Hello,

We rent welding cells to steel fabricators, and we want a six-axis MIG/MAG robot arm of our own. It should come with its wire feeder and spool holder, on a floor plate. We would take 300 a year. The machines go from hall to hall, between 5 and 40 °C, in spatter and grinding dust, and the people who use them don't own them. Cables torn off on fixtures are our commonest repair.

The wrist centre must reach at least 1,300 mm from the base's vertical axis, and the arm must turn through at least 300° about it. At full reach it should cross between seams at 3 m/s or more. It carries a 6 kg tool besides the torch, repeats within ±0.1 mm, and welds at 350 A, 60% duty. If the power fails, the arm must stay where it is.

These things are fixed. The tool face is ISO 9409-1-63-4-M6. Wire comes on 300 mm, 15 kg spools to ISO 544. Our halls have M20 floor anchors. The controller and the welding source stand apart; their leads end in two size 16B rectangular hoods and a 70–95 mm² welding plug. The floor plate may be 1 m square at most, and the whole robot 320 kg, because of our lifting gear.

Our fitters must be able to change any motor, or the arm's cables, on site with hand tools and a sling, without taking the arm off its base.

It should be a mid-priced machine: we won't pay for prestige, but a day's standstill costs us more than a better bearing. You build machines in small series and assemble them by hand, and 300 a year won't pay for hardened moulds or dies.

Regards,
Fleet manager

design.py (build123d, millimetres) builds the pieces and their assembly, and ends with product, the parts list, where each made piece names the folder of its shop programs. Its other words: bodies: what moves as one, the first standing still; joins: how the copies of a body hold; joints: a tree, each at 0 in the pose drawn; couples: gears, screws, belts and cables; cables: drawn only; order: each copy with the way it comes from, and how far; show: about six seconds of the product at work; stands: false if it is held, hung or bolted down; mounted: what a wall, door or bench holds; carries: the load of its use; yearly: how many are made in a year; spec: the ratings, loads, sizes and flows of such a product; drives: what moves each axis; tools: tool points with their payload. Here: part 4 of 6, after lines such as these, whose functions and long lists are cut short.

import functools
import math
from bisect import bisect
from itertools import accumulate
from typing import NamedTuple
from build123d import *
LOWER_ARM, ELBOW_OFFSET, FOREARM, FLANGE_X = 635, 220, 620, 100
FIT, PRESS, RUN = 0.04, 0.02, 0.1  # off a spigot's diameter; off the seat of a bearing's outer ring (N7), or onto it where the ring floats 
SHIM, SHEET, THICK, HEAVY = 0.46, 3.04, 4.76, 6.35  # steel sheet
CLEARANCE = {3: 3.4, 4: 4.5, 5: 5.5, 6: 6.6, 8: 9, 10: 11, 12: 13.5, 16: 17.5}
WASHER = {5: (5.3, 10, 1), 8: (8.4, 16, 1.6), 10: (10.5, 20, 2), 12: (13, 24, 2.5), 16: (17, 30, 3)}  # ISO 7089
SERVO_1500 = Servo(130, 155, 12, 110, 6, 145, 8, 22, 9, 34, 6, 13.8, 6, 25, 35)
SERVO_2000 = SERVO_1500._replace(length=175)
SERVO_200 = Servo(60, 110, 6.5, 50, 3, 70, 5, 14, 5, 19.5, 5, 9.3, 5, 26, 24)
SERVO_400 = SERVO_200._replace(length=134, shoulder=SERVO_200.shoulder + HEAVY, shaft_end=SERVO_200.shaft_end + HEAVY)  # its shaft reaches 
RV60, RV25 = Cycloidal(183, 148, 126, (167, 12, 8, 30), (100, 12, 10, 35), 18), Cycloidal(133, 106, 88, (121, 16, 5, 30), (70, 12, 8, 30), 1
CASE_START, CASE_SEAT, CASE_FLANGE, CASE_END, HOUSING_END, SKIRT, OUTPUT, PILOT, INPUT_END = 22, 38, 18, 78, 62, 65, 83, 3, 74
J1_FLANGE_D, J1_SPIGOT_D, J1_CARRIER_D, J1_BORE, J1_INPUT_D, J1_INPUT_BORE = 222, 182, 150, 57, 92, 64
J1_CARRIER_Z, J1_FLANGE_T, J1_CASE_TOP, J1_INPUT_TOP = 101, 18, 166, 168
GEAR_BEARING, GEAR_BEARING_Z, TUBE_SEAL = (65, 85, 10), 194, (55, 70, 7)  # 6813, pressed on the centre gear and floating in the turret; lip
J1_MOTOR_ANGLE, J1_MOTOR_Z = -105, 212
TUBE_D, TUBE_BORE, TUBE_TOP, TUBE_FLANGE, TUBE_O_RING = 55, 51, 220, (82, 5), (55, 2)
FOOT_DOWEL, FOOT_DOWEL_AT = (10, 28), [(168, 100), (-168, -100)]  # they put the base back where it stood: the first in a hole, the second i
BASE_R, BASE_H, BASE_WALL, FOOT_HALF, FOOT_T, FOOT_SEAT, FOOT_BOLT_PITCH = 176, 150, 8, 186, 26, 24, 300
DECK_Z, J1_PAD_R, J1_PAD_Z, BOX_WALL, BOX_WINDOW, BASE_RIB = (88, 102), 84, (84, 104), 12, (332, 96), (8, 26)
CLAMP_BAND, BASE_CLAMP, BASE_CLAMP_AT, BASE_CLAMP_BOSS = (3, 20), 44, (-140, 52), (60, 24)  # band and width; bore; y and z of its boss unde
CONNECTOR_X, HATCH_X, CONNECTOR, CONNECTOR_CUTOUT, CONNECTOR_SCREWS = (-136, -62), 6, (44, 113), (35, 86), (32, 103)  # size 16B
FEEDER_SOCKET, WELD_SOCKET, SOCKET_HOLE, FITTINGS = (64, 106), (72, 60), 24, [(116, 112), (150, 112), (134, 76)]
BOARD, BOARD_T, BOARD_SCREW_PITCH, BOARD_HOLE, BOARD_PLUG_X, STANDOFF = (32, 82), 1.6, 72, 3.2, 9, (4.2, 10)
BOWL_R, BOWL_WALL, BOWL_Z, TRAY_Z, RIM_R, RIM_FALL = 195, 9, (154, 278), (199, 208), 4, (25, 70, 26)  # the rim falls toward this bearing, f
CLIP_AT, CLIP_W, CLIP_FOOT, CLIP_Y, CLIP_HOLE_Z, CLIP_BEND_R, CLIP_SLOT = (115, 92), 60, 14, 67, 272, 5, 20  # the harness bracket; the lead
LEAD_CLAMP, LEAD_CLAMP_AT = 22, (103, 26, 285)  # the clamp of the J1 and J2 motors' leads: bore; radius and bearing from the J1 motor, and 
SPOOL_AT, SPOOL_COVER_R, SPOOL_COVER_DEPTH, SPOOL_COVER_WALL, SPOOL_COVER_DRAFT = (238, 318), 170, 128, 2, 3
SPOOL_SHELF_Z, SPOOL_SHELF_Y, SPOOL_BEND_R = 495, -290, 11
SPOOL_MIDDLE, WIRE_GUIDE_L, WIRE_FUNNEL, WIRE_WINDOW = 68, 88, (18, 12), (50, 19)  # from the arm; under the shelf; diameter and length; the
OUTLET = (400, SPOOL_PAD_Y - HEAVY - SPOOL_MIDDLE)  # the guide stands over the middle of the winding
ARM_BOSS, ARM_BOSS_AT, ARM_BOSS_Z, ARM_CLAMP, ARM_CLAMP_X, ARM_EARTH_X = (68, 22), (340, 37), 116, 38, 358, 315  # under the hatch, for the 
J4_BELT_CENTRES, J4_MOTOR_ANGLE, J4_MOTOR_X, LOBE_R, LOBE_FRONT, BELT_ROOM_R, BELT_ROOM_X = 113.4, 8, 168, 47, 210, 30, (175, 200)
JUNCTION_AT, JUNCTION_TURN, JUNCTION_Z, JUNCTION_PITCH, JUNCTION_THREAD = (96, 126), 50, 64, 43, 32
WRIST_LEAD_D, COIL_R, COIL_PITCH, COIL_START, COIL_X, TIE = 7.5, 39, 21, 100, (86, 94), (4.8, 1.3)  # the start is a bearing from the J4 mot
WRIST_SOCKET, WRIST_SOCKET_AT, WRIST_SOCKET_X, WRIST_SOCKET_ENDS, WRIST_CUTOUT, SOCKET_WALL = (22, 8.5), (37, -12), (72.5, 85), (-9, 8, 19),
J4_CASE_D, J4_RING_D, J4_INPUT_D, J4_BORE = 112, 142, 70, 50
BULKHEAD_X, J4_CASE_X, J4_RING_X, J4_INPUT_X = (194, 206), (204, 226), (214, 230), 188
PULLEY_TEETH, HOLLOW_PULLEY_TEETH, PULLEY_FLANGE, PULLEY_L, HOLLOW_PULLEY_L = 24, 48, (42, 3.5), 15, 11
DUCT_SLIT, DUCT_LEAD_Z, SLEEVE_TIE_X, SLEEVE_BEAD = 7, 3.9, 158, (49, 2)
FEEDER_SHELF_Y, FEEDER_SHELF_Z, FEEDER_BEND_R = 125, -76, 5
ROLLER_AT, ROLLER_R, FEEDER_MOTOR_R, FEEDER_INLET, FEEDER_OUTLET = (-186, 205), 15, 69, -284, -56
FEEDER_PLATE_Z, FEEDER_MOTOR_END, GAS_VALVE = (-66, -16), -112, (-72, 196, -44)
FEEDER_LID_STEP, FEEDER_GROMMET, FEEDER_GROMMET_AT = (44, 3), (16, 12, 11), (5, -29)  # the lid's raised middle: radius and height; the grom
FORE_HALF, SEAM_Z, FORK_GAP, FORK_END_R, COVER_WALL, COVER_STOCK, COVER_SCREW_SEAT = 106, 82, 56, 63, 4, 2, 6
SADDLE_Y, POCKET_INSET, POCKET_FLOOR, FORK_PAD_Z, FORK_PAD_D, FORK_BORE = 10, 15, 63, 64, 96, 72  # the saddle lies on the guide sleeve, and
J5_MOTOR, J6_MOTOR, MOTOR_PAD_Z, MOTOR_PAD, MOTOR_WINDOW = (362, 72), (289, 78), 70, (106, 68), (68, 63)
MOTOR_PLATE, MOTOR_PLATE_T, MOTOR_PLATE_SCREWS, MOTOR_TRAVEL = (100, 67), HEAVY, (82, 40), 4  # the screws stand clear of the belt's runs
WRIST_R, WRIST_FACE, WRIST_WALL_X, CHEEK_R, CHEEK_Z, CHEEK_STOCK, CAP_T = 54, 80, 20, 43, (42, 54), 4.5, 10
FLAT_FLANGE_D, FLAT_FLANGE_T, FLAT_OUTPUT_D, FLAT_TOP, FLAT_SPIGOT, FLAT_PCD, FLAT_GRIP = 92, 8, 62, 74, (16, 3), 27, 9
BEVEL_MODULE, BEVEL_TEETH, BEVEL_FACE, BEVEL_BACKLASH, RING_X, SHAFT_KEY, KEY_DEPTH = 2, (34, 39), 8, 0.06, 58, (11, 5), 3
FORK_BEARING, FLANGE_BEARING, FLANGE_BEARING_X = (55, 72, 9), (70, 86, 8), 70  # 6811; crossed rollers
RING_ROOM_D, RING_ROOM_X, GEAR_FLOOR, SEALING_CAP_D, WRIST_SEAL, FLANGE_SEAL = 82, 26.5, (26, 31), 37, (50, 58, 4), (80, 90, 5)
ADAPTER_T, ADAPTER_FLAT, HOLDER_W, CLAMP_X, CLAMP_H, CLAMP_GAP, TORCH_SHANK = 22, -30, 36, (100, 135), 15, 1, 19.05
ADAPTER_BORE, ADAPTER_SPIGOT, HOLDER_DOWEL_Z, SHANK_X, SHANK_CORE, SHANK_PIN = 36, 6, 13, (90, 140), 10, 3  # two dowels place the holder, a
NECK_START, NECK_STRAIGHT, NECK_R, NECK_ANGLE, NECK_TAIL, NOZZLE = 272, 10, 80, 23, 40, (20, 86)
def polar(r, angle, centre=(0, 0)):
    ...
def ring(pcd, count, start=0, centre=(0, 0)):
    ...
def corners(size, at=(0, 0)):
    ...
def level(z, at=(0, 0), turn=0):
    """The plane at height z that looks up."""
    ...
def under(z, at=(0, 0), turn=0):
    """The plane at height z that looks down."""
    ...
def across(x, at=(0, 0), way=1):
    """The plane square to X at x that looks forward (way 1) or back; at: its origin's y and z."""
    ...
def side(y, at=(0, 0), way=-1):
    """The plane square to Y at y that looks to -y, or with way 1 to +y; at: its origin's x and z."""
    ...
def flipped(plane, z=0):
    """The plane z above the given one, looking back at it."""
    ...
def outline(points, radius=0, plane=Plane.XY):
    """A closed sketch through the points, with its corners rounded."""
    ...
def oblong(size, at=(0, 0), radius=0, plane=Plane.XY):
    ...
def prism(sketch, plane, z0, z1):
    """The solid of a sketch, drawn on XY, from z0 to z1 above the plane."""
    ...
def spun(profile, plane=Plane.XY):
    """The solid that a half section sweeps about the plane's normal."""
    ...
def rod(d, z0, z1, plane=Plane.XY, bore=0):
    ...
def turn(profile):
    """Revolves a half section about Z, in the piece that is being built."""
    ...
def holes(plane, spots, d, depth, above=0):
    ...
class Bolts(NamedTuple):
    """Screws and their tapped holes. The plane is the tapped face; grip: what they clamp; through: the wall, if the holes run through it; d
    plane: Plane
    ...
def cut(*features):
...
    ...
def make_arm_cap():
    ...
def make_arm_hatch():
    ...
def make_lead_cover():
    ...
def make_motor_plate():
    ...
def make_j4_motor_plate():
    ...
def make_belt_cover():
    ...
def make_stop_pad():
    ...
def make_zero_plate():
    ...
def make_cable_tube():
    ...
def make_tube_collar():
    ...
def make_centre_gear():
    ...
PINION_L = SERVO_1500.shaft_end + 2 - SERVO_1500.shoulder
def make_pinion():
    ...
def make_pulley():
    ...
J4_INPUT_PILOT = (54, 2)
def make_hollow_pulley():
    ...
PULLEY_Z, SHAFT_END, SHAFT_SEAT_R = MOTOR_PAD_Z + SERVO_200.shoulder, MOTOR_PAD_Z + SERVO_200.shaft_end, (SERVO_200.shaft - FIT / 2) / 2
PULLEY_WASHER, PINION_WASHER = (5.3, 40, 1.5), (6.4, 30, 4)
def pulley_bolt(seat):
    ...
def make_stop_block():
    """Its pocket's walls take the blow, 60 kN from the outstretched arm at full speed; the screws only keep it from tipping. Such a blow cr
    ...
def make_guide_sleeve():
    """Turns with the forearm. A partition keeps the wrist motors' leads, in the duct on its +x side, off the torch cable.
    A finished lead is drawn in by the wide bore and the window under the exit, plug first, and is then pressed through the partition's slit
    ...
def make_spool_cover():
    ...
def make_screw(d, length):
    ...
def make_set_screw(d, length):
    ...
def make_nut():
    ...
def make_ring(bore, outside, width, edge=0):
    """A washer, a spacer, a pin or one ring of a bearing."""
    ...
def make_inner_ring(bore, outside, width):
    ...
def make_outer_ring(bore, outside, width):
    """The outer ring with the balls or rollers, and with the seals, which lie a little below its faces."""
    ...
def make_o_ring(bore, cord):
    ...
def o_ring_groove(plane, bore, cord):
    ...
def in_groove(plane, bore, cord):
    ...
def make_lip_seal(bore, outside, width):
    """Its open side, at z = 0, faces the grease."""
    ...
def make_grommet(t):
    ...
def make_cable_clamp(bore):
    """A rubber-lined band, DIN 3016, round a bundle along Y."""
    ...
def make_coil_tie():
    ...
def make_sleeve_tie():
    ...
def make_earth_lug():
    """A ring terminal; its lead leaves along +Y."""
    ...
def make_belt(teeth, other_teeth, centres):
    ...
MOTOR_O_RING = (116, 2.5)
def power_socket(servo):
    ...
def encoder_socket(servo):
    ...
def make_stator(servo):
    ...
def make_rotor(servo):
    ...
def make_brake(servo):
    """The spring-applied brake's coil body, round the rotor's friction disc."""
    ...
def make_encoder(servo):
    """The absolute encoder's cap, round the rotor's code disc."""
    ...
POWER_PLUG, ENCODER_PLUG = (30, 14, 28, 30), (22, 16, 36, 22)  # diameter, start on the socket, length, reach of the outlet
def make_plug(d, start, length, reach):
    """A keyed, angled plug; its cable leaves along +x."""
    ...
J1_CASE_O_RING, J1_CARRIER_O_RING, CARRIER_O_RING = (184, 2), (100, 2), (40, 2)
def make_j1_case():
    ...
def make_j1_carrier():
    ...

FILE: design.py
def make_j1_input():
    r, foot = J1_INPUT_D / 2, J1_CASE_TOP - 18
    with BuildPart() as part:
        turn([(J1_INPUT_BORE / 2, foot), (r + 4, foot), (r + 4, foot + 6), (r, foot + 6), (r, J1_INPUT_TOP), (J1_INPUT_BORE / 2, J1_INPUT_TOP, 0.5)])
        cut(GEAR_BOLTS)
    return part.part


def case_o_ring(rv):
    return flipped(level(CASE_SEAT)), rv.spigot + 2, 2


def make_case(rv):
    r, spigot, top = rv.carrier / 2 + RUN / 2, (rv.spigot - FIT) / 2, CASE_SEAT + CASE_FLANGE
    with BuildPart() as part:
        turn([(r, CASE_START), (spigot, CASE_START, 1), (spigot, CASE_SEAT), (rv.flange / 2, CASE_SEAT), (rv.flange / 2, top), (spigot, top), (spigot, CASE_END, 1), (r, CASE_END),
              (r, top - RUN), (r - 6, top - RUN), (r - 6, CASE_SEAT + RUN), (r, CASE_SEAT + RUN)])
        cut(case_bolts(level(0), rv).clear(), o_ring_groove(*case_o_ring(rv)))
    return part.part


def make_carrier(rv):
    r, top, bolts = (rv.carrier - FIT) / 2, CASE_SEAT + CASE_FLANGE, carrier_bolts(level(0), rv)
    with BuildPart() as part:
        turn([(19, CASE_START + 2), (r, CASE_START + 2), (r, CASE_SEAT), (r - 6, CASE_SEAT), (r - 6, top), (r, top), (r, OUTPUT, 1), (12, OUTPUT), (12, 45), (19, 45)])
        cut(bolts, dowel(bolts), o_ring_groove(bolts.plane, *CARRIER_O_RING))
    return part.part


def make_input_gear():
    servo = SERVO_1500
    with BuildPart() as part:
        turn([(servo.shaft / 2, servo.shoulder, 0.5), (18, servo.shoulder), (18, 44), (11.5, 44), (11.5, INPUT_END), (CLEARANCE[6] / 2, INPUT_END), (CLEARANCE[6] / 2, servo.shaft_end + 1), (servo.shaft / 2, servo.shaft_end + 1)])
        cut(keyway(servo, servo.shoulder, servo.shaft_end + 1))
    return part.part


def input_bolt(seat):
    return Bolts(seat.offset(SERVO_1500.shaft_end), [(0, 0)], 6, 50, INPUT_END - SERVO_1500.shaft_end)


J4_CASE_THREADS, J4_INPUT_THREADS = J4_CASE_BOLTS.on(under(J4_CASE_X[0])), HOLLOW_PULLEY_BOLTS.on(under(J4_INPUT_X))


def make_j4_case():
    """The circular spline with the crossed roller bearing's inner ring."""
    (x0, x1), r, bore = J4_CASE_X, (J4_CASE_D - FIT) / 2, J4_INPUT_D / 2 + RUN / 2
    with BuildPart() as part:
        turn([(bore, x0), (r, x0, 0.5), (r, x1 - 8), (r + 3, x1 - 8), (r + 3, x1 - 4), (r, x1 - 4), (r, x1), (bore + 5, x1), (bore + 5, x1 - 8 - RUN), (bore, x1 - 8 - RUN)])
        cut(J4_CASE_THREADS)
    return part.part


def make_j4_output():
    """The flexspline with the bearing's outer ring."""
    (x0, x1), r, end = J4_RING_X, J4_CASE_D / 2 + RUN / 2, J4_CASE_X[1]
    bolts = J4_RING_BOLTS.on(under(x1))
    with BuildPart() as part:
        turn([(r, x0), ((J4_RING_D - FIT) / 2, x0), ((J4_RING_D - FIT) / 2, x1, 0.5), (J4_BORE / 2, x1), (J4_BORE / 2, end + RUN), (r, end + RUN), (r, end - 4 + RUN), (r + 3, end - 4 + RUN), (r + 3, end - 8 - RUN), (r, end - 8 - RUN)])
        cut(bolts.clear(), dowel_mate(bolts, 4))
    return part.part


def make_j4_input():
    """The hollow wave generator."""
    r, end, pilot = J4_INPUT_D / 2, J4_CASE_X[1], J4_INPUT_X + J4_INPUT_PILOT[1] + 0.5
    with BuildPart() as part:
        turn([(J4_INPUT_PILOT[0] / 2, J4_INPUT_X, 0.5), (r, J4_INPUT_X), (r, end - 8), (r + 5, end - 8), (r + 5, end), (J4_BORE / 2, end), (J4_BORE / 2, pilot), (J4_INPUT_PILOT[0] / 2, pilot)])
        cut(J4_INPUT_THREADS)
    return part.part


FLAT_OUTPUT_THREADS, FLAT_INPUT_THREAD, WAVE_Z = J6_OUTPUT_BOLTS, pulley_bolt(level(MOTOR_PAD_Z)), (FLAT_TOP - 8, FLAT_TOP - 2)


def make_flat_case():
    """J5 and J6 have the same flat unit, in two ratios: this is its circular spline, with the crossed roller bearing's outer ring."""
    r, spigot, top = FLAT_OUTPUT_D / 2 + RUN / 2, (FORK_BORE - FIT) / 2, FORK_PAD_Z + FLAT_FLANGE_T
    with BuildPart() as part:
        turn([(r, FORK_GAP), (spigot, FORK_GAP, 0.5), (spigot, FORK_PAD_Z), (FLAT_FLANGE_D / 2, FORK_PAD_Z), (FLAT_FLANGE_D / 2, top, 0.5), (r, top),
              (r, FORK_PAD_Z - 1 + RUN), (r + 2, FORK_PAD_Z - 1 + RUN), (r + 2, FORK_GAP + 2 - RUN), (r, FORK_GAP + 2 - RUN)])
        cut(FLAT_CASE_BOLTS[1].clear(level(top)))
    return part.part


def make_flat_output():
    r, face, spigot = (FLAT_OUTPUT_D - FIT) / 2, CHEEK_Z[1], (FLAT_SPIGOT[0] - FIT) / 2
    with BuildPart() as part:
        turn([(0, face - FLAT_SPIGOT[1]), (spigot, face - FLAT_SPIGOT[1], 0.5), (spigot, face), (r, face, 0.5), (r, FORK_GAP + 2), (r + 2, FORK_GAP + 2), (r + 2, FORK_PAD_Z - 1), (r, FORK_PAD_Z - 1), (r, FLAT_TOP),
              (9 + RUN / 2, FLAT_TOP), (9 + RUN / 2, WAVE_Z[1] + RUN), (25, WAVE_Z[1] + RUN), (25, WAVE_Z[0] - RUN), (0, WAVE_Z[0] - RUN)])
        cut(FLAT_OUTPUT_THREADS)
    return part.part


def make_flat_input():
    with BuildPart() as part:
        turn([(0, WAVE_Z[0]), (25 - RUN, WAVE_Z[0]), (25 - RUN, WAVE_Z[1]), (9, WAVE_Z[1]), (9, PULLEY_Z), (SHAFT_SEAT_R, PULLEY_Z), (SHAFT_SEAT_R, SHAFT_END, 0.5), (0, SHAFT_END)])
        with BuildSketch(Plane((SHAFT_SEAT_R - KEY_DEPTH, 0, (PULLEY_Z + SHAFT_END) / 2), (0, 0, 1), (1, 0, 0))):
            SlotOverall(SHAFT_KEY[0], SHAFT_KEY[1] - FIT / 2)
        extrude(amount=SHAFT_KEY[1])
        cut(FLAT_INPUT_THREAD)
    return part.part


def bevel_gear(teeth, mate, back, first=0):
    """A straight bevel gear about Z with its cone's apex at the origin and a tooth at the angle first; back: the rest of its half section, from the heel."""
    m, r, z = BEVEL_MODULE, BEVEL_MODULE * teeth / 2, BEVEL_MODULE * mate / 2
    length = math.hypot(r, z)
    toe, virtual = 1 - BEVEL_FACE / length, r * length / z
    base = virtual * math.cos(math.radians(20))
    involute = lambda q: math.tan(math.acos(min(base / q, 1))) - math.acos(min(base / q, 1))
    half = lambda h: (virtual + h) * ((math.pi * m - BEVEL_BACKLASH) / (4 * virtual) + involute(virtual) - involute(virtual + h))
    cone = lambda h, k=1: (k * (r + h * z / length), k * (z - h * r / length))
    flank = [(h, half(h)) for h in (-1.4 * m, -0.6 * m, 0, 0.5 * m, m)]
    section = lambda k: Wire.make_polygon([(cone(h, k)[0], k * t, cone(h, k)[1]) for h, t in flank + [(h, -t) for h, t in flank[::-1]]])
    with BuildPart() as part:
        turn([cone(-1.25 * m, toe - 0.003), cone(-1.25 * m, 1.003), *back])
        with PolarLocations(0, teeth, first):
            add(Solid.make_loft([section(1), section(toe)], True))
    return part.part


FORK_BEARING_Z = CHEEK_Z[1] - 0.5 - FORK_BEARING[2]


def make_bevel_pinion():
    """Its hub carries the fork bearing, and so the wrist's right cheek."""
    hub, back, web, bore = FORK_BEARING[0] / 2 + 0.005, CHEEK_Z[1] - SHIM, CHEEK_Z[1] - FLAT_GRIP, FLAT_SPIGOT[0] / 2
    with BuildPart() as part:
        add(bevel_gear(*BEVEL_TEETH, [(hub + 2.5, FORK_BEARING_Z - 2), (hub + 2.5, FORK_BEARING_Z), (hub, FORK_BEARING_Z), (hub, back, 0.5), (bore, back, 0.5), (bore, web), (19, web), (19, 37), (24, 37)]))
        cut(J6_OUTPUT_BOLTS.clear())
    return part.part


RING_THREADS = FLANGE_BOLTS.on(level(FLANGE_BEARING_X))


def make_bevel_ring():
    """Its flange bears only on the inner ring of the tool flange's bearing, and clamps it with 32 kN (8 screws at 3.2 N m), which carries 110 N m."""
    bore, waist, flange = WRIST_SEAL[0] / 2, WRIST_SEAL[0] / 2 + 4, FLANGE_BEARING[0] / 2 + 2
    with BuildPart() as part:
        add(bevel_gear(*BEVEL_TEETH[::-1], [(34, 40), (waist, 40), (waist, RING_X), (flange, RING_X), (flange, FLANGE_BEARING_X), (bore, FLANGE_BEARING_X, 0.5), (bore, 33), (waist, 33)], 90 - 180 / BEVEL_TEETH[1]))
        cut(RING_THREADS)
    return part.part


# ---------------------------------------------------------------- bought: connectors and fittings, standing on z = 0
HOOD_SIZE, HOOD_Z, GLAND_Z = (43, 94), (24, 112), 160


def make_bulkhead():
    """The 16B bulkhead housing with its insert and its two locking levers."""
    with BuildPart() as part:
        extrude(oblong(CONNECTOR, radius=5), CONNECTOR_BOLTS.grip)
        extrude(oblong((HOOD_SIZE[0], HOOD_SIZE[1] - 2), radius=5), HOOD_Z[0])
        extrude(oblong((CONNECTOR_CUTOUT[0] - 2, CONNECTOR_CUTOUT[1] - 4), radius=2), -22)
        for k in (-1, 1):
            add(prism(outline([(k * 45, 12), (k * 52, 12), (k * 57, 26), (k * 55, 46), (k * 51, 46), (k * 51, 28), (k * 47.5, 23), (k * 45, 23)]), across(0), -11, 11))
        cut(holes(level(CONNECTOR_BOLTS.grip), corners(CONNECTOR_SCREWS), CLEARANCE[4], CONNECTOR_BOLTS.grip))
    return part.part

def make_hood():
    with BuildPart() as part:
        loft([oblong((HOOD_SIZE[0], HOOD_SIZE[1] - less), radius=5, plane=level(z)) for z, less in ((HOOD_Z[0], 0), (HOOD_Z[0] + 26, 0), (HOOD_Z[1], 16))], ruled=True)
        add(spun([(0, HOOD_Z[1]), (20, HOOD_Z[1]), (19, HOOD_Z[1] + 14), (0, HOOD_Z[1] + 14)]))
    return part.part


def make_gland():
    with BuildPart() as part:
        add(rod(30, HOOD_Z[1] + 14, GLAND_Z))
        for z in (HOOD_Z[1] + 14, GLAND_Z - 19):
            with BuildSketch(level(z)):
                RegularPolygon(20, 6)
            extrude(amount=12)
        cut(rod(21, HOOD_Z[1] + 20, GLAND_Z))
    return part.part


def make_flange_socket(profile):
    with BuildPart() as part:
        extrude(oblong((34, 34), radius=3), SOCKET_BOLTS.grip)
        turn([(0, -20), (SOCKET_HOLE / 2 - 0.5, -20), (SOCKET_HOLE / 2 - 0.5, 1), *profile])
        cut(holes(level(SOCKET_BOLTS.grip), corners((27, 27)), CLEARANCE[3], SOCKET_BOLTS.grip))
    return part.part


def make_feeder_socket():
    return make_flange_socket([(13, 1), (13, 12), (15.5, 12), (15.5, 28, 2), (0, 28)])


def make_weld_socket():
    return make_flange_socket([(15.5, 1), (15.5, 34, 2), (0, 34)])


def make_weld_plug():
    with BuildPart() as part:
        turn([(0, 34), (22, 34, 2), (22, 50), (17, 54), (15, 74, 2), (0, 74)])
    return part.part


def make_weld_boot():
    with BuildPart() as part:
        turn([(0, 74), (11, 74), (9, 96, 1), (5, 96), (5, 84), (0, 84)])
    return part.part


def make_hose_fitting():
    with BuildPart() as part:
        turn([(2.5, -14), (4, -14), (4, -7), (6, -7), (6, 0), (6, 6), (4.5, 6), (4.5, 22), (3.5, 26), (2.5, 26)])
        with BuildSketch():
            RegularPolygon(9.8, 6)
            Circle(2.5, mode=Mode.SUBTRACT)
        extrude(amount=6)
    return part.part


def make_flanged_fitting():
    """The grease coupling of J1; its valve is shut until the pump or a drain hose is put on."""
    with BuildPart() as part:
        turn([(2.5, -14), (4, -14), (4, -7), (6, -7), (6, 0), (20, 0), (20, 4, 1), (7, 4), (7, 10), (4.5, 10), (4.5, 32), (3.5, 36), (2.5, 36), (2.5, 34), (0, 34), (0, 28), (2.5, 28)])
    return part.part


NIPPLE_NECK, NIPPLE_HEX, NIPPLE_L = 11, (10, 6), 28


def make_grease_nipple():
    """Its taper thread seals; its neck brings the hexagon clear of the cable tube's flange."""
    with BuildPart() as part:
        turn([(2.5, -GREASE_PORT.length), (GREASE_PORT.d / 2, -GREASE_PORT.length, 0.5), (GREASE_PORT.d / 2, NIPPLE_L, 0.8), (2.5, NIPPLE_L)])
        with BuildSketch(level(NIPPLE_NECK)):
            RegularPolygon(NIPPLE_HEX[0] / 2, 6, major_radius=False)
            Circle(2.5, mode=Mode.SUBTRACT)
        extrude(amount=NIPPLE_HEX[1])
    return part.part


# The leads that leave the elbow, each with its diameter and its place in the gland: J3's power, J3's encoder, the feeder, J4's power
GLAND_LEADS, GLAND_ENDS = [(10, (3, 6)), (6, (-7, 5)), (8, (-5, -5)), (7, (5.5, -5))], (-9, 20)


def nut(size, height):
    """The hexagon of a fitting."""
    return prism(outline(ring(size / math.cos(math.radians(30)), 6)), Plane.XY, 0, height)


def make_lead_gland():
    with BuildPart() as part:
        turn([(0, GLAND_ENDS[0]), (LEAD_THREAD.d / 2, GLAND_ENDS[0], 1), (LEAD_THREAD.d / 2, 0), (17, 0), (17, GLAND_ENDS[1], 3), (0, GLAND_ENDS[1])])
        add(nut(36, 6))
        cut(*[rod(d + 0.2, *GLAND_ENDS, level(0, at)) for d, at in GLAND_LEADS])
    return part.part


JUNCTION_ENDS = (-16, 10, 46)  # the socket's back and face, and the plug's end


def make_junction():
    with BuildPart() as part:
        turn([(0, JUNCTION_ENDS[0]), (JUNCTION_THREAD / 2, JUNCTION_ENDS[0], 1), (JUNCTION_THREAD / 2, 0), (13.5, 0), (13.5, JUNCTION_ENDS[1]), (0, JUNCTION_ENDS[1])])
        add(nut(36, 5))
    return part.part


def make_harness_plug():
    """Slim enough to be drawn through the J1 tube beside the other harness."""
    face, end = JUNCTION_ENDS[1:]
    with BuildPart() as part:
        turn([(0, face), (16, face, 1), (16, face + 16, 1), (14, face + 16), (14, end - 10), (11, end), (0, end)])
    return part.part


def make_wrist_socket():
    """A panel socket: its collar lies on the wall, and two spring ears catch behind it."""
    (back, face, _), x, ear, catch = WRIST_SOCKET_ENDS, WRIST_SOCKET[0] / 2, WRIST_CUTOUT[0] / 2 - RUN, -SOCKET_WALL[1] - RUN
    with BuildPart() as part:
        add([prism(oblong(WRIST_SOCKET), Plane.XY, back, face), prism(oblong((WRIST_CUTOUT[0] + 2, WRIST_SOCKET[1] + 2)), Plane.XY, 0, 1.5)])
        half = [(x - 1, back), (ear - 1, back), (ear + 0.6, catch), (ear, catch), (ear, -0.5), (ear - 0.8, -0.5), (ear - 1.6, back + 1), (x - 1, back + 1)]
        add([prism(outline([(k * u, v) for u, v in half]), side(0), -2, 2) for k in (-1, 1)])
    return part.part


def make_wrist_plug():
    """With its latch."""
    face, end = WRIST_SOCKET_ENDS[1:]
    with BuildPart() as part:
        add([prism(oblong(WRIST_SOCKET, radius=1), Plane.XY, face, end), prism(oblong((5, 4), (0, -WRIST_SOCKET[1] / 2)), Plane.XY, face, end - 2)])
    return part.part


# ---------------------------------------------------------------- bought: wire feed
BARB, BRUSH_THREADS = (7, 24), Bolts(under(FEEDER_MOTOR_END), ring(70, 2, 8), 12, 6, 0, fine=1.5)
FEEDER_END, FEEDER_FOOT_T = ROLLER_AT[0] + 84, 16
FEEDER_MOTOR_THREADS, OUTLET_THREAD = FEEDER_MOTOR_BOLTS.on(level(FEEDER_PLATE_Z[0])), Bolts(J4_AXIS.offset(FEEDER_END), [(0, 0)], 20, 12, 0, fine=1.5)
COIL_THREAD = Bolts(level(GAS_VALVE[2] - 11, GAS_VALVE[:2]), [(0, 0)], 10, 20, 0, fine=1)


def make_feeder_foot():
    """It insulates the frame, which is at the welding voltage, from the bracket and its screws."""
    with BuildPart() as part:
        add(prism(oblong((164, 58), (ROLLER_AT[0], -44), 4), side(FEEDER_SHELF_Y), -FEEDER_FOOT_T, 0))
        cut(FEEDER_BOLTS)
    return part.part


def make_feeder_frame():
    """The feeder's die-cast frame: gearbox, wire guides and pressure arm."""
    (x, y), foot = ROLLER_AT, FEEDER_SHELF_Y + FEEDER_FOOT_T
    with BuildPart() as part:
        add(prism(outline([(x - 66, foot), (FEEDER_END, foot), (FEEDER_END, y + 32), (x + 30, y + 52), (x - 66, y + 44)], 6), Plane.XY, *FEEDER_PLATE_Z))
        for x0, x1 in ((FEEDER_INLET, x - 24), (x + 24, FEEDER_END)):
            add(prism(oblong((x1 - x0, 28), ((x0 + x1) / 2, ELBOW_OFFSET), 3), Plane.XY, -17, 14))
        add([rod(2 * ROLLER_R, -17, 6, level(0, (x, ELBOW_OFFSET + ROLLER_R + 0.6))), prism(oblong((84, 12), (x, ELBOW_OFFSET + 20), 4), Plane.XY, 6, 14)])
        add(rod(2 * BARB[0], FEEDER_INLET - BARB[1], FEEDER_INLET, J4_AXIS))
        cut(rod(3, FEEDER_INLET - BARB[1], FEEDER_END, J4_AXIS), rod(10 + RUN, -50, -15, level(0, ROLLER_AT)), rod(20, -56 - RUN, -50 + RUN, level(0, ROLLER_AT)))
        cut(FEEDER_MOTOR_BOLTS.clear(), OUTLET_THREAD)
    return part.part


def make_feeder_motor():
    """Its pancake motor, with the threads for two brush caps and its lead's grommet on the stepped lid, and the lid's screws on ears round its rim."""
    z0, z1, r, (step_r, step) = FEEDER_MOTOR_END, FEEDER_PLATE_Z[0], FEEDER_MOTOR_R, FEEDER_LID_STEP
    with BuildPart() as part:
        turn([(0, z0 - 5), (13, z0 - 5), (17, z0), (step_r, z0), (step_r + step, z0 + step), (r - 9, z0 + step), (r - 5, z0 + 7), (r - 5, z0 + 16), (r, z0 + 16), (r, z0 + 24), (r - 6, z0 + 24), (r - 9, z1 - 6), (40, z1 - 6), (40, z1), (0, z1)])
        add([rod(d, z0 + top, z0 + 24, level(0, at)) for at in ring(2 * r - 3, 4, 40) for d, top in ((9, 16), (5.5, 13))])
        add(prism(oblong(FEEDER_GROMMET[:2], FEEDER_GROMMET_AT, 3), level(z0), -FEEDER_GROMMET[2], 0))
        cut(BRUSH_THREADS, FEEDER_MOTOR_THREADS)
    return part.part


def make_brush_cap():
    with BuildPart() as part:
        turn([(0, -BRUSH_THREADS.length), (6, -BRUSH_THREADS.length), (6, 0), (9, 0), (9, 7, 1.5), (0, 7)])
    return part.part


def make_feed_roller():
    with BuildPart() as part:
        turn([(0, -56), (10 - RUN, -56), (10 - RUN, -50), (5, -50), (5, -6), (ROLLER_R - 0.1, -6), (ROLLER_R - 0.1, -0.6), (ROLLER_R - 0.7, 0), (ROLLER_R - 0.1, 0.6), (ROLLER_R - 0.1, 5), (7, 5), (7, 12, 1), (0, 12)])
    return part.part


def make_torch_socket():
    """The brass central connector at the feeder's outlet, with the gas valve's body beside it."""
    start, tail = FEEDER_END, FEEDER_END - OUTLET_THREAD.length
    with BuildPart() as part:
        add(spun([(1.5, tail), (10, tail), (10, start), (14, start), (14, start + 16), (20, start + 16), (20, FEEDER_OUTLET, 2), (1.5, FEEDER_OUTLET)], J4_AXIS))
        add([rod(16, GAS_VALVE[2] - 8, -4, level(0, (GAS_VALVE[0], ELBOW_OFFSET - 8))), prism(oblong((24, 50), GAS_VALVE[:2], 3), level(GAS_VALVE[2]), -11, 11)])
        add(rod(COIL_THREAD.d, -COIL_THREAD.length, 0, COIL_THREAD.plane))
    return part.part


def make_valve_coil():
    with BuildPart() as part:
        extrude(oblong((26, 30), radius=4, plane=COIL_THREAD.plane), -30)
        cut(COIL_THREAD)
    return part.part


def sleeve(stations):
    """A soft, tapering strain relief through stations of x, z, radius and lean. It is pushed on a barb, and the wire runs through it."""
    for bore, mode in ((0, Mode.ADD), (2.5, Mode.SUBTRACT)):
        planes = [Plane((x, 0, z), (0, 1, 0), (math.sin(math.radians(a)), 0, math.cos(math.radians(a)))) for x, z, r, a in stations]
        loft([Face(Wire.make_circle(bore or s[2], plane)) for s, plane in zip(stations, planes)], mode=mode)
    cut(rod(2 * BARB[0] - 0.4, stations[0][1], stations[0][1] + BARB[1] + 1))


OUTLET_SLEEVE = [(0, 10, 20, 0), (0, 70, 19, 0), (3, 135, 16, 4), (13, 200, 14, 16), (42, 255, 11, 42), (90, 280, 9, 78)]
INLET_SLEEVE = [(0, 0, 19, 0), (0, 60, 18, 0), (0, 130, 15, 0), (-4, 200, 12, -5), (-14, 270, 9, -12)]


def make_outlet_sleeve():
    with BuildPart() as part:
        sleeve(OUTLET_SLEEVE)
    return part.part


def make_outlet_fitting():
    """The conduit's bulkhead end, which insulates the live wire from the spool arm."""
    with BuildPart() as part:
        turn([(3, -22), (6, -22), (6, 0), (13, 0), (13, 10), (BARB[0], 10), (BARB[0], 10 + BARB[1], 1), (3, 10 + BARB[1])])
    return part.part


def make_wire_guide():
    """The thin tube in that fitting that picks up the wire."""
    with BuildPart() as part:
        add(rod(6, -WIRE_GUIDE_L, 10 + BARB[1], bore=3))
    return part.part


def make_wire_funnel():
    """A polished trumpet on the guide's tip: the wire runs in on its flare from all over the winding"""
    r, length, throat = WIRE_FUNNEL[0] / 2, WIRE_FUNNEL[1], 1.25
    with BuildPart() as part:
        with BuildSketch(Plane.XZ):
            with BuildLine():
                TangentArc((throat, 0), (r - 2, -length), tangent=(0, -1))
                Polyline((r - 2, -length), (r, -length), (r, 2 - length), (4.5, -4), (4.5, 8), (3, 8), (3, 0), (throat, 0))
            make_face()
        revolve(axis=Axis.Z)
    return part.part


def make_inlet_sleeve():
    with BuildPart() as part:
        sleeve(INLET_SLEEVE)
    return part.part


def make_spindle():
    with BuildPart() as part:
        turn([(0, -22), (6, -22), (6, 0), (20, 0), (20, 6), (10, 6), (10, 100), (16, 100), (16, 108), (0, 108)])
    return part.part


def make_spool_hub():
    """For spools of 300 x 103 with a 52 mm bore (ISO 544, S300); its pin drives the spool."""
    with BuildPart() as part:
        turn([(10 + RUN, 6), (54, 6), (54, 14), (25.5, 14, 0.5), (25.5, 140), (18, 140), (18, 100), (10 + RUN, 100)])
        add(rod(9, 14, 34, level(0, (-44.5, 0))))
    return part.part


def make_spool_nut():
    with BuildPart() as part:
        with BuildSketch(level(117)):
            Circle(42)
            with PolarLocations(48, 8):
                Circle(11, mode=Mode.SUBTRACT)
        extrude(amount=29)
        cut(rod(51, 117, 140))
    return part.part


# ---------------------------------------------------------------- bought: the torch, along the tool flange's X
TORCH_X = ADAPTER_T + 1
NECK_END = Plane((*polar(NECK_R, 90 - NECK_ANGLE, (NECK_START + NECK_STRAIGHT, -NECK_R)), 0), z_dir=(*polar(1, -NECK_ANGLE), 0))
NOZZLE_FACE = NECK_END.offset(NECK_TAIL)


def torch_part(profile, plane=across(0)):
    """A round part of the torch, with the wire's bore."""
    with BuildPart() as part:
        add(spun([(2, profile[0][1]), *profile, (2, profile[-1][1])], plane))
    return part.part


def make_torch_boot():
    return torch_part([(15, TORCH_X), (17, TORCH_X + 10), (17, 70), (14, 76)])


def make_torch_shank():
    return torch_part([(14, 76), (14, SHANK_X[0]), (SHANK_CORE / 2, SHANK_X[0]), (SHANK_CORE / 2, SHANK_X[1]), (12, SHANK_X[1]), (12, 158)])


def make_shank_sleeve():
    """Moulded on the shank, it insulates it from the holder; its blind hole takes the holder's pin."""
    with BuildPart() as part:
        add(rod(TORCH_SHANK, *SHANK_X, across(0), SHANK_CORE))
        cut(SHANK_DOWEL._replace(plane=flipped(SHANK_DOWEL.plane), depth=SHANK_PIN + 0.3))
    return part.part


def make_collision_sensor():
    """The torch's body with its collision switch and the bridge that carries the air blast round it."""
    with BuildPart() as part:
        add(torch_part([(16, 158), (16, 205), (10, 205), (10, 222), (16, 222), (13, 245)]))
        add(prism(outline([(159, 8), (200, 46), (232, 46), (244, 8), (231, 8), (224, 33), (205, 33), (178, 8)], 3), Plane.XY, -9, 9))
    return part.part


def make_sensor_boot():
    with BuildPart() as part:
        add(rod(35, 205, 222, across(0), 20))
    return part.part


def make_neck_nut():
    return torch_part([(15, 245), (15, NECK_START - 4), (11, NECK_START)])


def make_swan_neck():
    with BuildPart() as part:
        with BuildLine() as path:
            start = Line((NECK_START, 0), (NECK_START + NECK_STRAIGHT, 0))
            TangentArc(start @ 1, NECK_END.origin, tangent=(1, 0))
            Line(NECK_END.origin, NOZZLE_FACE.origin)
        with BuildSketch(across(NECK_START)):
            Circle(9)
            Circle(2, mode=Mode.SUBTRACT)
        sweep(path=path.wire())
    return part.part


def make_contact_tip():
    with BuildPart() as part:
        turn([(2, 0), (10, 0), (10, 14), (8, 14), (8, 30), (5, 34), (5, 52), (3.5, 52), (3, NOZZLE[1] - 3), (0.6, NOZZLE[1] - 3), (0.6, 52), (2, 50)])
    return part.part


def make_nozzle():
    with BuildPart() as part:
        turn([(8, 14), (NOZZLE[0] / 2, 14), (NOZZLE[0] / 2, NOZZLE[1] - 16), (9, NOZZLE[1]), (7.5, NOZZLE[1]), (8, NOZZLE[1] - 16)])
    return part.part


# ---------------------------------------------------------------- where things sit
J1_BOLT = Bolts(J1_SEAT.offset(SERVO_1500.shaft_end), [(0, 0)], 6, 20, 2 + PINION_WASHER[2])
ON_POSTS, ON_JUNCTION, ON_HOOD = [on_base * seat.location for seat in POST_SEATS], on_elbow * JUNCTION_FACE.location, on_elbow * J4_BELT_PLANE.location
# Each set of screws, with the frames and patterns of its copies. All are class 12.9 and, like the nuts, go in with threadlocker, except in the spool cover, which it would craze, and the earth screws.
SCREWED = {
    "Earth screw": [(on_base, EARTH_BOLT), (on_arm, ARM_EARTH_BOLT)], "Cable clamp screw": list(zip((on_base, on_arm), CABLE_CLAMP_BOLTS)), "Bush screw": [(ON_HOOD, BUSH_BOLTS)],
    "Post screw": [(on_base, b) for b in POST_BOLTS], "Junction screw": [(on_elbow, JUNCTION_BOLTS)], "Guard screw": [(on_elbow, GUARD_BOLTS)],
    "Band screw": [*[(post, POST_THREADS._replace(spots=[at])) for post, at in zip(ON_POSTS, POST_THREADS.spots)], (ON_JUNCTION, JUNCTION_CLAMP_THREAD)],
    "Foot bolt": [(on_base, FOOT_BOLTS)], "Bumper screw": [(on_base, BUMPER_BOLTS)], "Panel screw": [(on_base, PANEL_BOLTS)], "Connector screw": [(on_base, CONNECTOR_BOLTS)], "Hatch screw": [(on_base, HATCH_BOLTS)],
    "Socket screw": [(on_base, SOCKET_BOLTS)], "Board screw": [(on_base, BOARD_BOLTS._replace(spots=[(x, -y) for x, y in BOARD_BOLTS.spots]))], "Stop screw": [(on_base, STOP_BOLTS)],
    "Tube screw": [(on_base, TUBE_BOLTS)], "J1 carrier screw": [(on_base, J1_CARRIER_BOLTS)], "J1 case screw": [(on_base, J1_CASE_BOLTS)], "Centre gear screw": [(on_base, GEAR_BOLTS)],
    "J1 motor screw": [(on_base, J1_MOTOR_BOLTS)], "Pinion screw": [(on_base, J1_BOLT)], "Bracket screw": [(on_base, CLIP_BOLTS)], "Spool arm screw": [(on_base, SPOOL_ARM_BOLTS)],
    "Spool cover screw": [(on_base, SPOOL_COVER_BOLTS)], "J2 motor screw": [(on_base, J2_MOTOR_BOLTS)], "J2 case screw": [(on_base, J2_CASE_BOLTS)],
    "Input gear screw": [(on_base, input_bolt(J2_SEAT)), (on_elbow, input_bolt(J3_SEAT))], "J2 hub screw": [(on_arm, HUB_BOLTS[0])], "J3 hub screw": [(on_arm, HUB_BOLTS[1])],
    "Cap screw": [(on_arm, b) for b in (*CAP_BOLTS, ARM_HATCH_BOLTS)], "J3 motor screw": [(on_elbow, J3_MOTOR_BOLTS)], "J3 case screw": [(on_elbow, J3_CASE_BOLTS)],
    "Lead cover screw": [(on_elbow, LEAD_BOLTS)], "Feeder bracket screw": [(on_elbow, BRACKET_BOLTS)], "Feeder screw": [(on_elbow, FEEDER_BOLTS)],
    "Feeder motor screw": [(on_elbow, FEEDER_MOTOR_BOLTS)], "Hood screw": [(on_elbow, HOOD_BOLTS)], "Belt cover screw": [(on_elbow, BELT_COVER_BOLTS)],
    "J4 motor screw": [(on_elbow, J4_MOTOR_BOLTS)], "J4 case screw": [(on_elbow, J4_CASE_BOLTS)], "Hollow pulley screw": [(on_elbow, HOLLOW_PULLEY_BOLTS)], "J4 ring screw": [(on_fore, J4_RING_BOLTS)],
    "Cover screw": [(on_fore, b) for b in FORE_COVER_BOLTS], "Motor plate screw": [*[(on_fore, b) for b in PLATE_BOLTS], (on_elbow, J4_PLATE_BOLTS)], "Wrist motor screw": [(on_fore, b) for b in WRIST_MOTOR_BOLTS],
    "J5 case screw": [(on_fore, FLAT_CASE_BOLTS[0])], "J5 output screw": [(on_wrist, J5_OUTPUT_BOLTS)], "J6 case screw": [(on_fore, FLAT_CASE_BOLTS[1])], "J6 output screw": [(on_wrist, J6_OUTPUT_BOLTS)],
    "Bearing cap screw": [(on_wrist, BEARING_CAP_BOLTS)], "Flange screw": [(on_wrist, FLANGE_BOLTS)], "Adapter screw": [(on_tool, ADAPTER_BOLTS)],
    "Holder screw": [(on_tool, HOLDER_BOLTS)], "Clamp screw": [(on_tool, CLAMP_BOLTS)]}
PULLEY_SEATS = [(on_elbow, J4_SEAT), (on_fore, J5_SEAT), (on_fore, J6_SEAT), (on_wrist, under(-MOTOR_PAD_Z)), (on_wrist, level(MOTOR_PAD_Z))]
SCREWED["Pulley screw"] = [(frame, pulley_bolt(seat)) for frame, seat in PULLEY_SEATS]
GREASE_PLUGS = [(on_base, J1_PLUGS), (on_base, J2_VENT), *[(on_arm, p) for p in HUB_PLUGS], (on_elbow, J3_VENT), *[(on_wrist, p) for p in WRIST_PLUGS]]
DOWELS = [(on_base, dowel(J1_CARRIER_BOLTS)), *[(on_arm, dowel(b)) for b in HUB_BOLTS], (on_tool, dowel(ADAPTER_BOLTS))]
SMALL_DOWELS = [(on_fore, dowel(J4_RING_BOLTS, 4)), (on_tool, HOLDER_DOWELS)]


def places(patterns, z=None):
    """The place of each screw's head, or of what lies z above the face in its stead."""
    return [frame * b.plane.location * Pos(*p, b.grip if z is None else z) for frame, b in patterns for p in b.spots]


def screws(name):
    bolts = SCREWED[name][0][1]
    return [place * make_screw(bolts.d, bolts.length) for place in places(SCREWED[name])]


def belt_place(seat, to):
    """A belt's frame: on a motor's pulley, with x toward the other pulley."""
    return Plane(seat.origin, Vector(*to, seat.origin.Z) - seat.origin, seat.z_dir).offset(SERVO_200.shoulder).location


J1_DRIVE, J2_DRIVE, J3_DRIVE = on_base * J1_SEAT.location, on_base * J2_SEAT.location, on_elbow * J3_SEAT.location
J4_DRIVE, J5_DRIVE, J6_DRIVE = on_elbow * J4_PLATE_FACE.location, on_fore * J5_SEAT.location, on_fore * J6_SEAT.location
PINION_AT = J1_ENCODER = J1_DRIVE * Rot(0, 0, -90)  # a gap of the pinion, and the encoder's socket, point at the J1 axis
J4_UNIT, J5_UNIT, J6_UNIT = on_fore * across(0).location, on_wrist * under(0).location, on_wrist
ON_J6, ON_STOP, ON_GLAND = on_wrist * across(0).location, on_base * STOP_BOLTS.plane.location, on_elbow * LEAD_THREAD.plane.location
POWER_PLUGS = [drive * power_socket(servo).location * Rot(0, 0, a) for drive, servo, a in ((J1_DRIVE, SERVO_1500, 180), (J2_DRIVE, SERVO_2000, 0), (J3_DRIVE, SERVO_1500, 0))]
ENCODER_PLUGS = [drive * encoder_socket(servo).location * Rot(0, 0, a) for drive, servo, a in ((J1_ENCODER, SERVO_1500, 30), (J2_DRIVE, SERVO_2000, 0), (J3_DRIVE, SERVO_1500, 0))]
ON_PANEL = on_base * PANEL_FRONT.location
ON_SPOOL = on_base * SPOOL_FACE.offset(HEAVY).location * Pos(*SPOOL_AT)
ON_OUTLET = on_base * Pos(*OUTLET, SPOOL_SHELF_Z)
ON_INLET = on_elbow * across(FEEDER_INLET, (ELBOW_OFFSET, 0), -1).location
EARTH_LUGS = places(SCREWED["Earth screw"], 0)
TURRET_BAND, LEAD_BAND, ELBOW_BAND = [place * Pos(-clamp_reach(bore), 0) for place, bore in zip(places(SCREWED["Band screw"], 0), (ARM_CLAMP, LEAD_CLAMP, ARM_CLAMP))]
JUNCTIONS, [ON_GREASE_PORT] = places([(ON_JUNCTION, JUNCTION_THREADS)]), places([(on_base, GREASE_PORT)])
ZERO_FRAMES = {"Stop block": ON_STOP, "Turret": on_base, "Lower arm": on_arm, "Elbow housing": on_elbow, "Forearm": on_fore, "Wrist body": on_wrist, "Bearing cap": ON_J6}

ZERO_PLATES = [(piece, ZERO_FRAMES[piece] * face.location) for piece, faces in ZERO_FACES.items() for face in faces]
STOP_PADS = [("Turret", on_base * place) for place in (*LUG_FLANKS, J2_STOP_FACE.location)] + [("Elbow housing", on_elbow * face.location) for face in J3_STOP_FACES]

if __name__ == "__main__":
    assembly = Compound(children=[
        Pos(0, 0, 0) * make_floor_plate(),  # Floor plate-1
        *[Pos(*at) * make_ring(0, *FOOT_DOWEL, 1) for at in FOOT_DOWEL_AT],  # Foot dowel
        on_base * CLAMP_FACES[0].location * make_cable_clamp(BASE_CLAMP),  # Cable clamp-1
        on_arm * CLAMP_FACES[1].location * make_cable_clamp(ARM_CLAMP),  # Arm clamp-1
        *screws("Cable clamp screw"),  # Cable clamp screw
        on_base * make_base(),  # Base-1
        *[place * make_set_screw(8, 8) for place in places([(on_base, DECK_PLUGS)])],  # Deck plug
        *[place * make_earth_lug() for place in EARTH_LUGS],  # Earth lug
        *screws("Earth screw"),  # Earth screw
        *[place * make_ring(*WASHER[16]) for place in places(SCREWED["Foot bolt"], FOOT_SEAT)],  # Foot washer
        *screws("Foot bolt"),  # Foot bolt
        on_base * BUMPER_SEAT.location * make_bumper(),  # Bumper-1
        *screws("Bumper screw"),  # Bumper screw
        ON_STOP * make_stop_block(),  # Stop block-1
        *[place * make_stop_pad() for _, place in STOP_PADS],  # Stop pad
        *[place * make_zero_plate() for _, place in ZERO_PLATES],  # Zero plate
        *screws("Stop screw"),  # Stop screw
        on_base * PANEL_FACE.location * make_connector_panel(),  # Connector panel-1
        *screws("Panel screw"),  # Panel screw
        *[ON_PANEL * Pos(x, 0) * make_bulkhead() for x in CONNECTOR_X],  # Connector housing
        *[ON_PANEL * Pos(x, 0) * make_hood() for x in CONNECTOR_X],  # Connector hood
        *[ON_PANEL * Pos(x, 0) * make_gland() for x in CONNECTOR_X],  # Connector gland
        *screws("Connector screw"),  # Connector screw
        ON_PANEL * Pos(*SOCKETS[0]) * make_feeder_socket(),  # Feeder socket-1
        ON_PANEL * Pos(*SOCKETS[1]) * make_weld_socket(),  # Welding socket-1
        ON_PANEL * Pos(*SOCKETS[1]) * make_weld_plug(),  # Welding plug-1
        ON_PANEL * Pos(*SOCKETS[1]) * make_weld_boot(),  # Welding plug boot-1
        *screws("Socket screw"),  # Socket screw
        *[ON_PANEL * Pos(*at) * make_hose_fitting() for at in FITTING_THREADS.spots[:2]],  # Hose fitting
        ON_PANEL * Pos(*FITTING_THREADS.spots[2]) * make_flanged_fitting(),  # Flanged fitting-1
        ON_PANEL * Pos(HATCH_X, 0) * make_battery_hatch(),  # Battery hatch-1
        *screws("Hatch screw"),  # Hatch screw
        *[place * make_ring(3, *STANDOFF) for place in places(SCREWED["Board screw"], -STANDOFF[1])],  # Standoff
        on_base * BOARD_BOLTS.plane.location * Pos(HATCH_X, 0) * make_battery_board(),  # Battery board-1
        *screws("Board screw"),  # Board screw
        on_base * Pos(0, 0, J1_PAD_Z[0]) * make_cable_tube(),  # Cable tube-1
        on_base * Pos(0, 0, TUBE_TOP) * make_tube_collar(),  # Tube collar-1
        on_base * Pos(0, 0, J1_PAD_Z[0] + TUBE_O_RING_SEAT.depth / 2) * make_o_ring(*TUBE_O_RING),  # Tube O-ring-1
        *screws("Tube screw"),  # Tube screw
        ON_GREASE_PORT * make_grease_nipple(),  # Grease hose nipple-1
        on_base * make_j1_carrier(),  # J1 reducer carrier-1
        on_base * make_j1_case(),  # J1 reducer case-1
        on_base * make_j1_input(),  # J1 reducer input-1
        on_base * in_groove(J1_CARRIER_BOLTS.plane, *J1_CARRIER_O_RING),  # J1 carrier O-ring-1
        on_base * in_groove(level(BOWL_Z[0]), *J1_CASE_O_RING),  # J1 case O-ring-1
        *screws("J1 carrier screw"),  # J1 carrier screw
        *screws("J1 case screw"),  # J1 case screw
        *[place * make_ring(0, 6, 12, 0.6) for place in places(DOWELS, -6)],  # Dowel
        on_base * GEAR_BOLTS.plane.location * make_centre_gear(),  # Centre gear-1
        *screws("Centre gear screw"),  # Centre gear screw
        on_base * Pos(0, 0, GEAR_BEARING_Z) * make_inner_ring(*GEAR_BEARING),  # Gear bearing inner-1
        on_base * Pos(0, 0, GEAR_BEARING_Z) * make_outer_ring(*GEAR_BEARING),  # Gear bearing outer-1
        on_base * Pos(0, 0, J1_MOTOR_Z - TUBE_SEAL[2]) * make_lip_seal(*TUBE_SEAL),  # Tube seal-1
        on_base * make_turret(),  # Turret-1
        *[place * make_set_screw(8, 8) for place in places(GREASE_PLUGS)],  # Grease plug
        *[place * make_stator(SERVO_1500) for place in (J1_DRIVE, J3_DRIVE)],  # Stator 1500 W
        *[place * make_rotor(SERVO_1500) for place in (PINION_AT, J3_DRIVE)],  # Rotor 1500 W
        *[place * make_brake(SERVO_1500) for place in (J1_DRIVE, J3_DRIVE)],  # Brake 1500 W
        *[place * make_encoder(SERVO_1500) for place in (J1_ENCODER, J3_DRIVE)],  # Encoder 1500 W
        *[place * make_plug(*POWER_PLUG) for place in POWER_PLUGS[::2]],  # Power plug 1500 W
        *[place * make_plug(*ENCODER_PLUG) for place in ENCODER_PLUGS[::2]],  # Encoder plug 1500 W
        *[place * in_groove(level(0), *MOTOR_O_RING) for place in (J1_DRIVE, J2_DRIVE, J3_DRIVE)],  # Motor O-ring
        *screws("J1 motor screw"),  # J1 motor screw
        PINION_AT * Pos(0, 0, SERVO_1500.shoulder) * make_pinion(),  # Pinion-1
        PINION_AT * Pos(0, 0, SERVO_1500.shoulder + PINION_L) * make_ring(*PINION_WASHER),  # Pinion washer-1
        *screws("Pinion screw"),  # Pinion screw
        on_base * level(J1_MOTOR_Z, CLIP_AT, 180).location * make_harness_bracket(),  # Harness bracket-1
        *screws("Bracket screw"),  # Bracket screw
        on_base * side(CLIP_Y, (CLIP_AT[0], CLIP_HOLE_Z), 1).location * make_grommet(THICK),  # Bracket grommet-1
        *[place * make_clamp_post() for place in ON_POSTS],  # Clamp post
        *screws("Post screw"),  # Post screw
        *[place * make_cable_clamp(ARM_CLAMP) for place in (TURRET_BAND, ELBOW_BAND)],  # Bundle clamp
        LEAD_BAND * make_cable_clamp(LEAD_CLAMP),  # Lead clamp-1
        *screws("Band screw"),  # Band screw
        on_base * SPOOL_FACE.location * make_spool_arm(),  # Spool arm-1
        *screws("Spool arm screw"),  # Spool arm screw
        ON_SPOOL * make_spool_cover(),  # Spool cover-1
        *[place * make_ring(*WASHER[5]) for place in places(SCREWED["Spool cover screw"], SPOOL_COVER_WALL)],  # Spool cover washer
        *screws("Spool cover screw"),  # Spool cover screw
        ON_SPOOL * make_ring(*WASHER[12]),  # Spindle washer-1
        ON_SPOOL * Pos(0, 0, WASHER[12][2]) * make_spindle(),  # Spool spindle-1
        ON_SPOOL * Pos(0, 0, WASHER[12][2]) * make_spool_hub(),  # Spool hub-1
        ON_SPOOL * Pos(0, 0, WASHER[12][2]) * make_spool_nut(),  # Spool nut-1
        *[place * under(-HEAVY).location * make_nut() for place in (ON_SPOOL, ON_OUTLET)],  # Nut
        ON_OUTLET * make_outlet_fitting(),  # Conduit fitting-1
        ON_OUTLET * make_wire_guide(),  # Wire guide-1
        ON_OUTLET * Pos(0, 0, -WIRE_GUIDE_L) * make_wire_funnel(),  # Wire funnel-1
        ON_OUTLET * make_outlet_sleeve(),  # Conduit sleeve-1
        J2_DRIVE * make_stator(SERVO_2000),  # Stator 2000 W-1
        J2_DRIVE * make_rotor(SERVO_2000),  # Rotor 2000 W-1
        J2_DRIVE * make_brake(SERVO_2000),  # Brake 2000 W-1
        J2_DRIVE * make_encoder(SERVO_2000),  # Encoder 2000 W-1
        POWER_PLUGS[1] * make_plug(*POWER_PLUG),  # Power plug 2000 W-1
        ENCODER_PLUGS[1] * make_plug(*ENCODER_PLUG),  # Encoder plug 2000 W-1
        *screws("J2 motor screw"),  # J2 motor screw
        J2_DRIVE * make_case(RV60),  # J2 reducer case-1
        on_arm * HUBS[0][0].location * make_carrier(RV60),  # J2 reducer carrier-1
        J2_DRIVE * make_input_gear(),  # J2 input gear-1
        J2_DRIVE * in_groove(*case_o_ring(RV60)),  # J2 case O-ring-1
        *screws("J2 case screw"),  # J2 case screw
        *screws("Input gear screw"),  # Input gear screw
        *[on_arm * in_groove(b.plane, *CARRIER_O_RING) for b in HUB_BOLTS],  # Carrier O-ring
        on_arm * make_lower_arm(),  # Lower arm-1
        *[place * make_ring(*WASHER[10]) for place in places(SCREWED["J2 hub screw"], RV60.hub_wall)],  # J2 hub washer
        *screws("J2 hub screw"),  # J2 hub screw
        *[place * make_ring(*WASHER[8]) for place in places(SCREWED["J3 hub screw"], RV25.hub_wall)],  # J3 hub washer
        *screws("J3 hub screw"),  # J3 hub screw
        *[on_arm * b.plane.location * Rot(0, 0, a) * make_arm_cap() for b in CAP_BOLTS for a in (0, 180)],  # Arm cap
        *[on_arm * b.plane.location * make_grommet(SHEET) for b in CAP_BOLTS],  # Grommet
        on_arm * ARM_HATCH_BOLTS.plane.location * make_arm_hatch(),  # Arm hatch-1
        *screws("Cap screw"),  # Cap screw
        on_elbow * make_elbow_housing(),  # Elbow housing-1
        J3_DRIVE * make_case(RV25),  # J3 reducer case-1
        on_arm * HUBS[1][0].location * make_carrier(RV25),  # J3 reducer carrier-1
        J3_DRIVE * make_input_gear(),  # J3 input gear-1
        J3_DRIVE * in_groove(*case_o_ring(RV25)),  # J3 case O-ring-1
        *screws("J3 case screw"),  # J3 case screw
        *screws("J3 motor screw"),  # J3 motor screw
        ON_JUNCTION * make_junction_plate(),  # Junction plate-1
        *screws("Junction screw"),  # Junction screw
        JUNCTIONS[0] * make_junction(),  # Harness junction-1
        JUNCTIONS[0] * make_harness_plug(),  # Harness plug-1
        JUNCTIONS[1] * make_junction(),  # Signal junction-1
        JUNCTIONS[1] * make_harness_plug(),  # Signal plug-1
        on_elbow * LEAD_BOLTS.plane.location * make_lead_cover(),  # Lead cover-1
        ON_GLAND * make_lead_gland(),  # Lead gland-1
        *screws("Lead cover screw"),  # Lead cover screw
        ON_HOOD * make_elbow_hood(),  # Elbow hood-1
        ON_HOOD * make_hood_bush(),  # Hood bush-1
        *screws("Bush screw"),  # Bush screw
        *[ON_HOOD * seat.location * make_wrist_socket() for seat in WRIST_SOCKETS],  # Wrist lead socket
        *[ON_HOOD * seat.location * make_wrist_plug() for seat in WRIST_SOCKETS],  # Wrist lead plug
        ON_HOOD * Plane(SHELF.origin, SHELF.z_dir, SHELF.x_dir).offset(-TIE[0] / 2).location * make_coil_tie(),  # Coil tie-1
        J4_UNIT * Pos(0, 0, SLEEVE_TIE_X) * make_sleeve_tie(),  # Sleeve tie-1
        on_elbow * J4_AXIS.location * make_belt_guard(),  # Belt guard-1
        *screws("Guard screw"),  # Guard screw
        *screws("Hood screw"),  # Hood screw
        on_elbow * BRACKET_FACE.location * make_feeder_bracket(),  # Feeder bracket-1
        *screws("Feeder bracket screw"),  # Feeder bracket screw
        on_elbow * make_feeder_frame(),  # Feeder frame-1
        on_elbow * make_feeder_foot(),  # Feeder foot-1
        on_elbow * Pos(*ROLLER_AT) * make_feeder_motor(),  # Feeder motor-1
        *[place * make_brush_cap() for place in places([(on_elbow * Pos(*ROLLER_AT), BRUSH_THREADS)])],  # Brush cap
        *screws("Feeder motor screw"),  # Feeder motor screw
        on_elbow * Pos(*ROLLER_AT) * make_feed_roller(),  # Feed roller-1
        on_elbow * make_torch_socket(),  # Torch socket-1
        on_elbow * make_valve_coil(),  # Gas valve coil-1
        ON_INLET * make_inlet_sleeve(),  # Inlet sleeve-1
        *screws("Feeder screw"),  # Feeder screw
        J4_DRIVE * make_stator(SERVO_400),  # Stator 400 W-1
        J4_DRIVE * make_rotor(SERVO_400),  # Rotor 400 W-1
        J4_DRIVE * make_brake(SERVO_400),  # Brake 400 W-1
        J4_DRIVE * make_encoder(SERVO_400),  # Encoder 400 W-1
        J4_DRIVE * make_j4_motor_plate(),  # J4 motor plate-1
        on_elbow * BELT_COVER_BOLTS.plane.location * make_belt_cover(),  # Belt cover-1
        *screws("Belt cover screw"),  # Belt cover screw
        *screws("J4 motor screw"),  # J4 motor screw
        *[frame * seat.offset(SERVO_200.shoulder).location * make_pulley() for frame, seat in PULLEY_SEATS],  # Pulley
        *[place * make_ring(*PULLEY_WASHER) for place in places(SCREWED["Pulley screw"], 0.5)],  # Pulley washer
        *screws("Pulley screw"),  # Pulley screw
        J4_DRIVE * Pos(0, 0, SERVO_400.shoulder) * Rot(0, 0, 180) * make_belt(PULLEY_TEETH, HOLLOW_PULLEY_TEETH, J4_BELT_CENTRES),  # J4 belt-1
        J4_UNIT * Pos(0, 0, J4_INPUT_X - HOLLOW_PULLEY_L) * make_hollow_pulley(),  # Hollow pulley-1
        *screws("Hollow pulley screw"),  # Hollow pulley screw
        J4_UNIT * make_j4_case(),  # J4 circular spline-1
        J4_UNIT * make_j4_output(),  # J4 flexspline-1
        J4_UNIT * make_j4_input(),  # J4 wave generator-1
        *screws("J4 case screw"),  # J4 case screw
        *screws("J4 ring screw"),  # J4 ring screw
        *[place * make_ring(0, 4, 8, 0.4) for place in places(SMALL_DOWELS, -4)],  # Small dowel
        J4_UNIT * Pos(0, 0, J4_RING_X[1]) * make_guide_sleeve(),  # Guide sleeve-1
        on_fore * make_forearm(),  # Forearm-1
        on_fore * make_right_cover(),  # Right cover-1
        on_fore * make_left_cover(),  # Left cover-1
        *screws("Cover screw"),  # Cover screw
        *[place * make_motor_plate() for place in (J5_DRIVE, J6_DRIVE)],  # Motor plate
        *[place * make_ring(*WASHER[5]) for place in places(SCREWED["Motor plate screw"], MOTOR_PLATE_T)],  # Motor plate washer
        *screws("Motor plate screw"),  # Motor plate screw
        *[place * make_stator(SERVO_200) for place in (J5_DRIVE, J6_DRIVE)],  # Stator 200 W
        *[place * make_rotor(SERVO_200) for place in (J5_DRIVE, J6_DRIVE)],  # Rotor 200 W
        *[place * make_brake(SERVO_200) for place in (J5_DRIVE, J6_DRIVE)],  # Brake 200 W
        *[place * make_encoder(SERVO_200) for place in (J5_DRIVE, J6_DRIVE)],  # Encoder 200 W
        *screws("Wrist motor screw"),  # Wrist motor screw
        on_fore * belt_place(J5_SEAT, (FOREARM, 0)) * make_belt(PULLEY_TEETH, PULLEY_TEETH, math.dist(J5_MOTOR, (FOREARM, 0))),  # J5 belt-1
        on_fore * belt_place(J6_SEAT, (FOREARM, 0)) * make_belt(PULLEY_TEETH, PULLEY_TEETH, math.dist(J6_MOTOR, (FOREARM, 0))),  # J6 belt-1
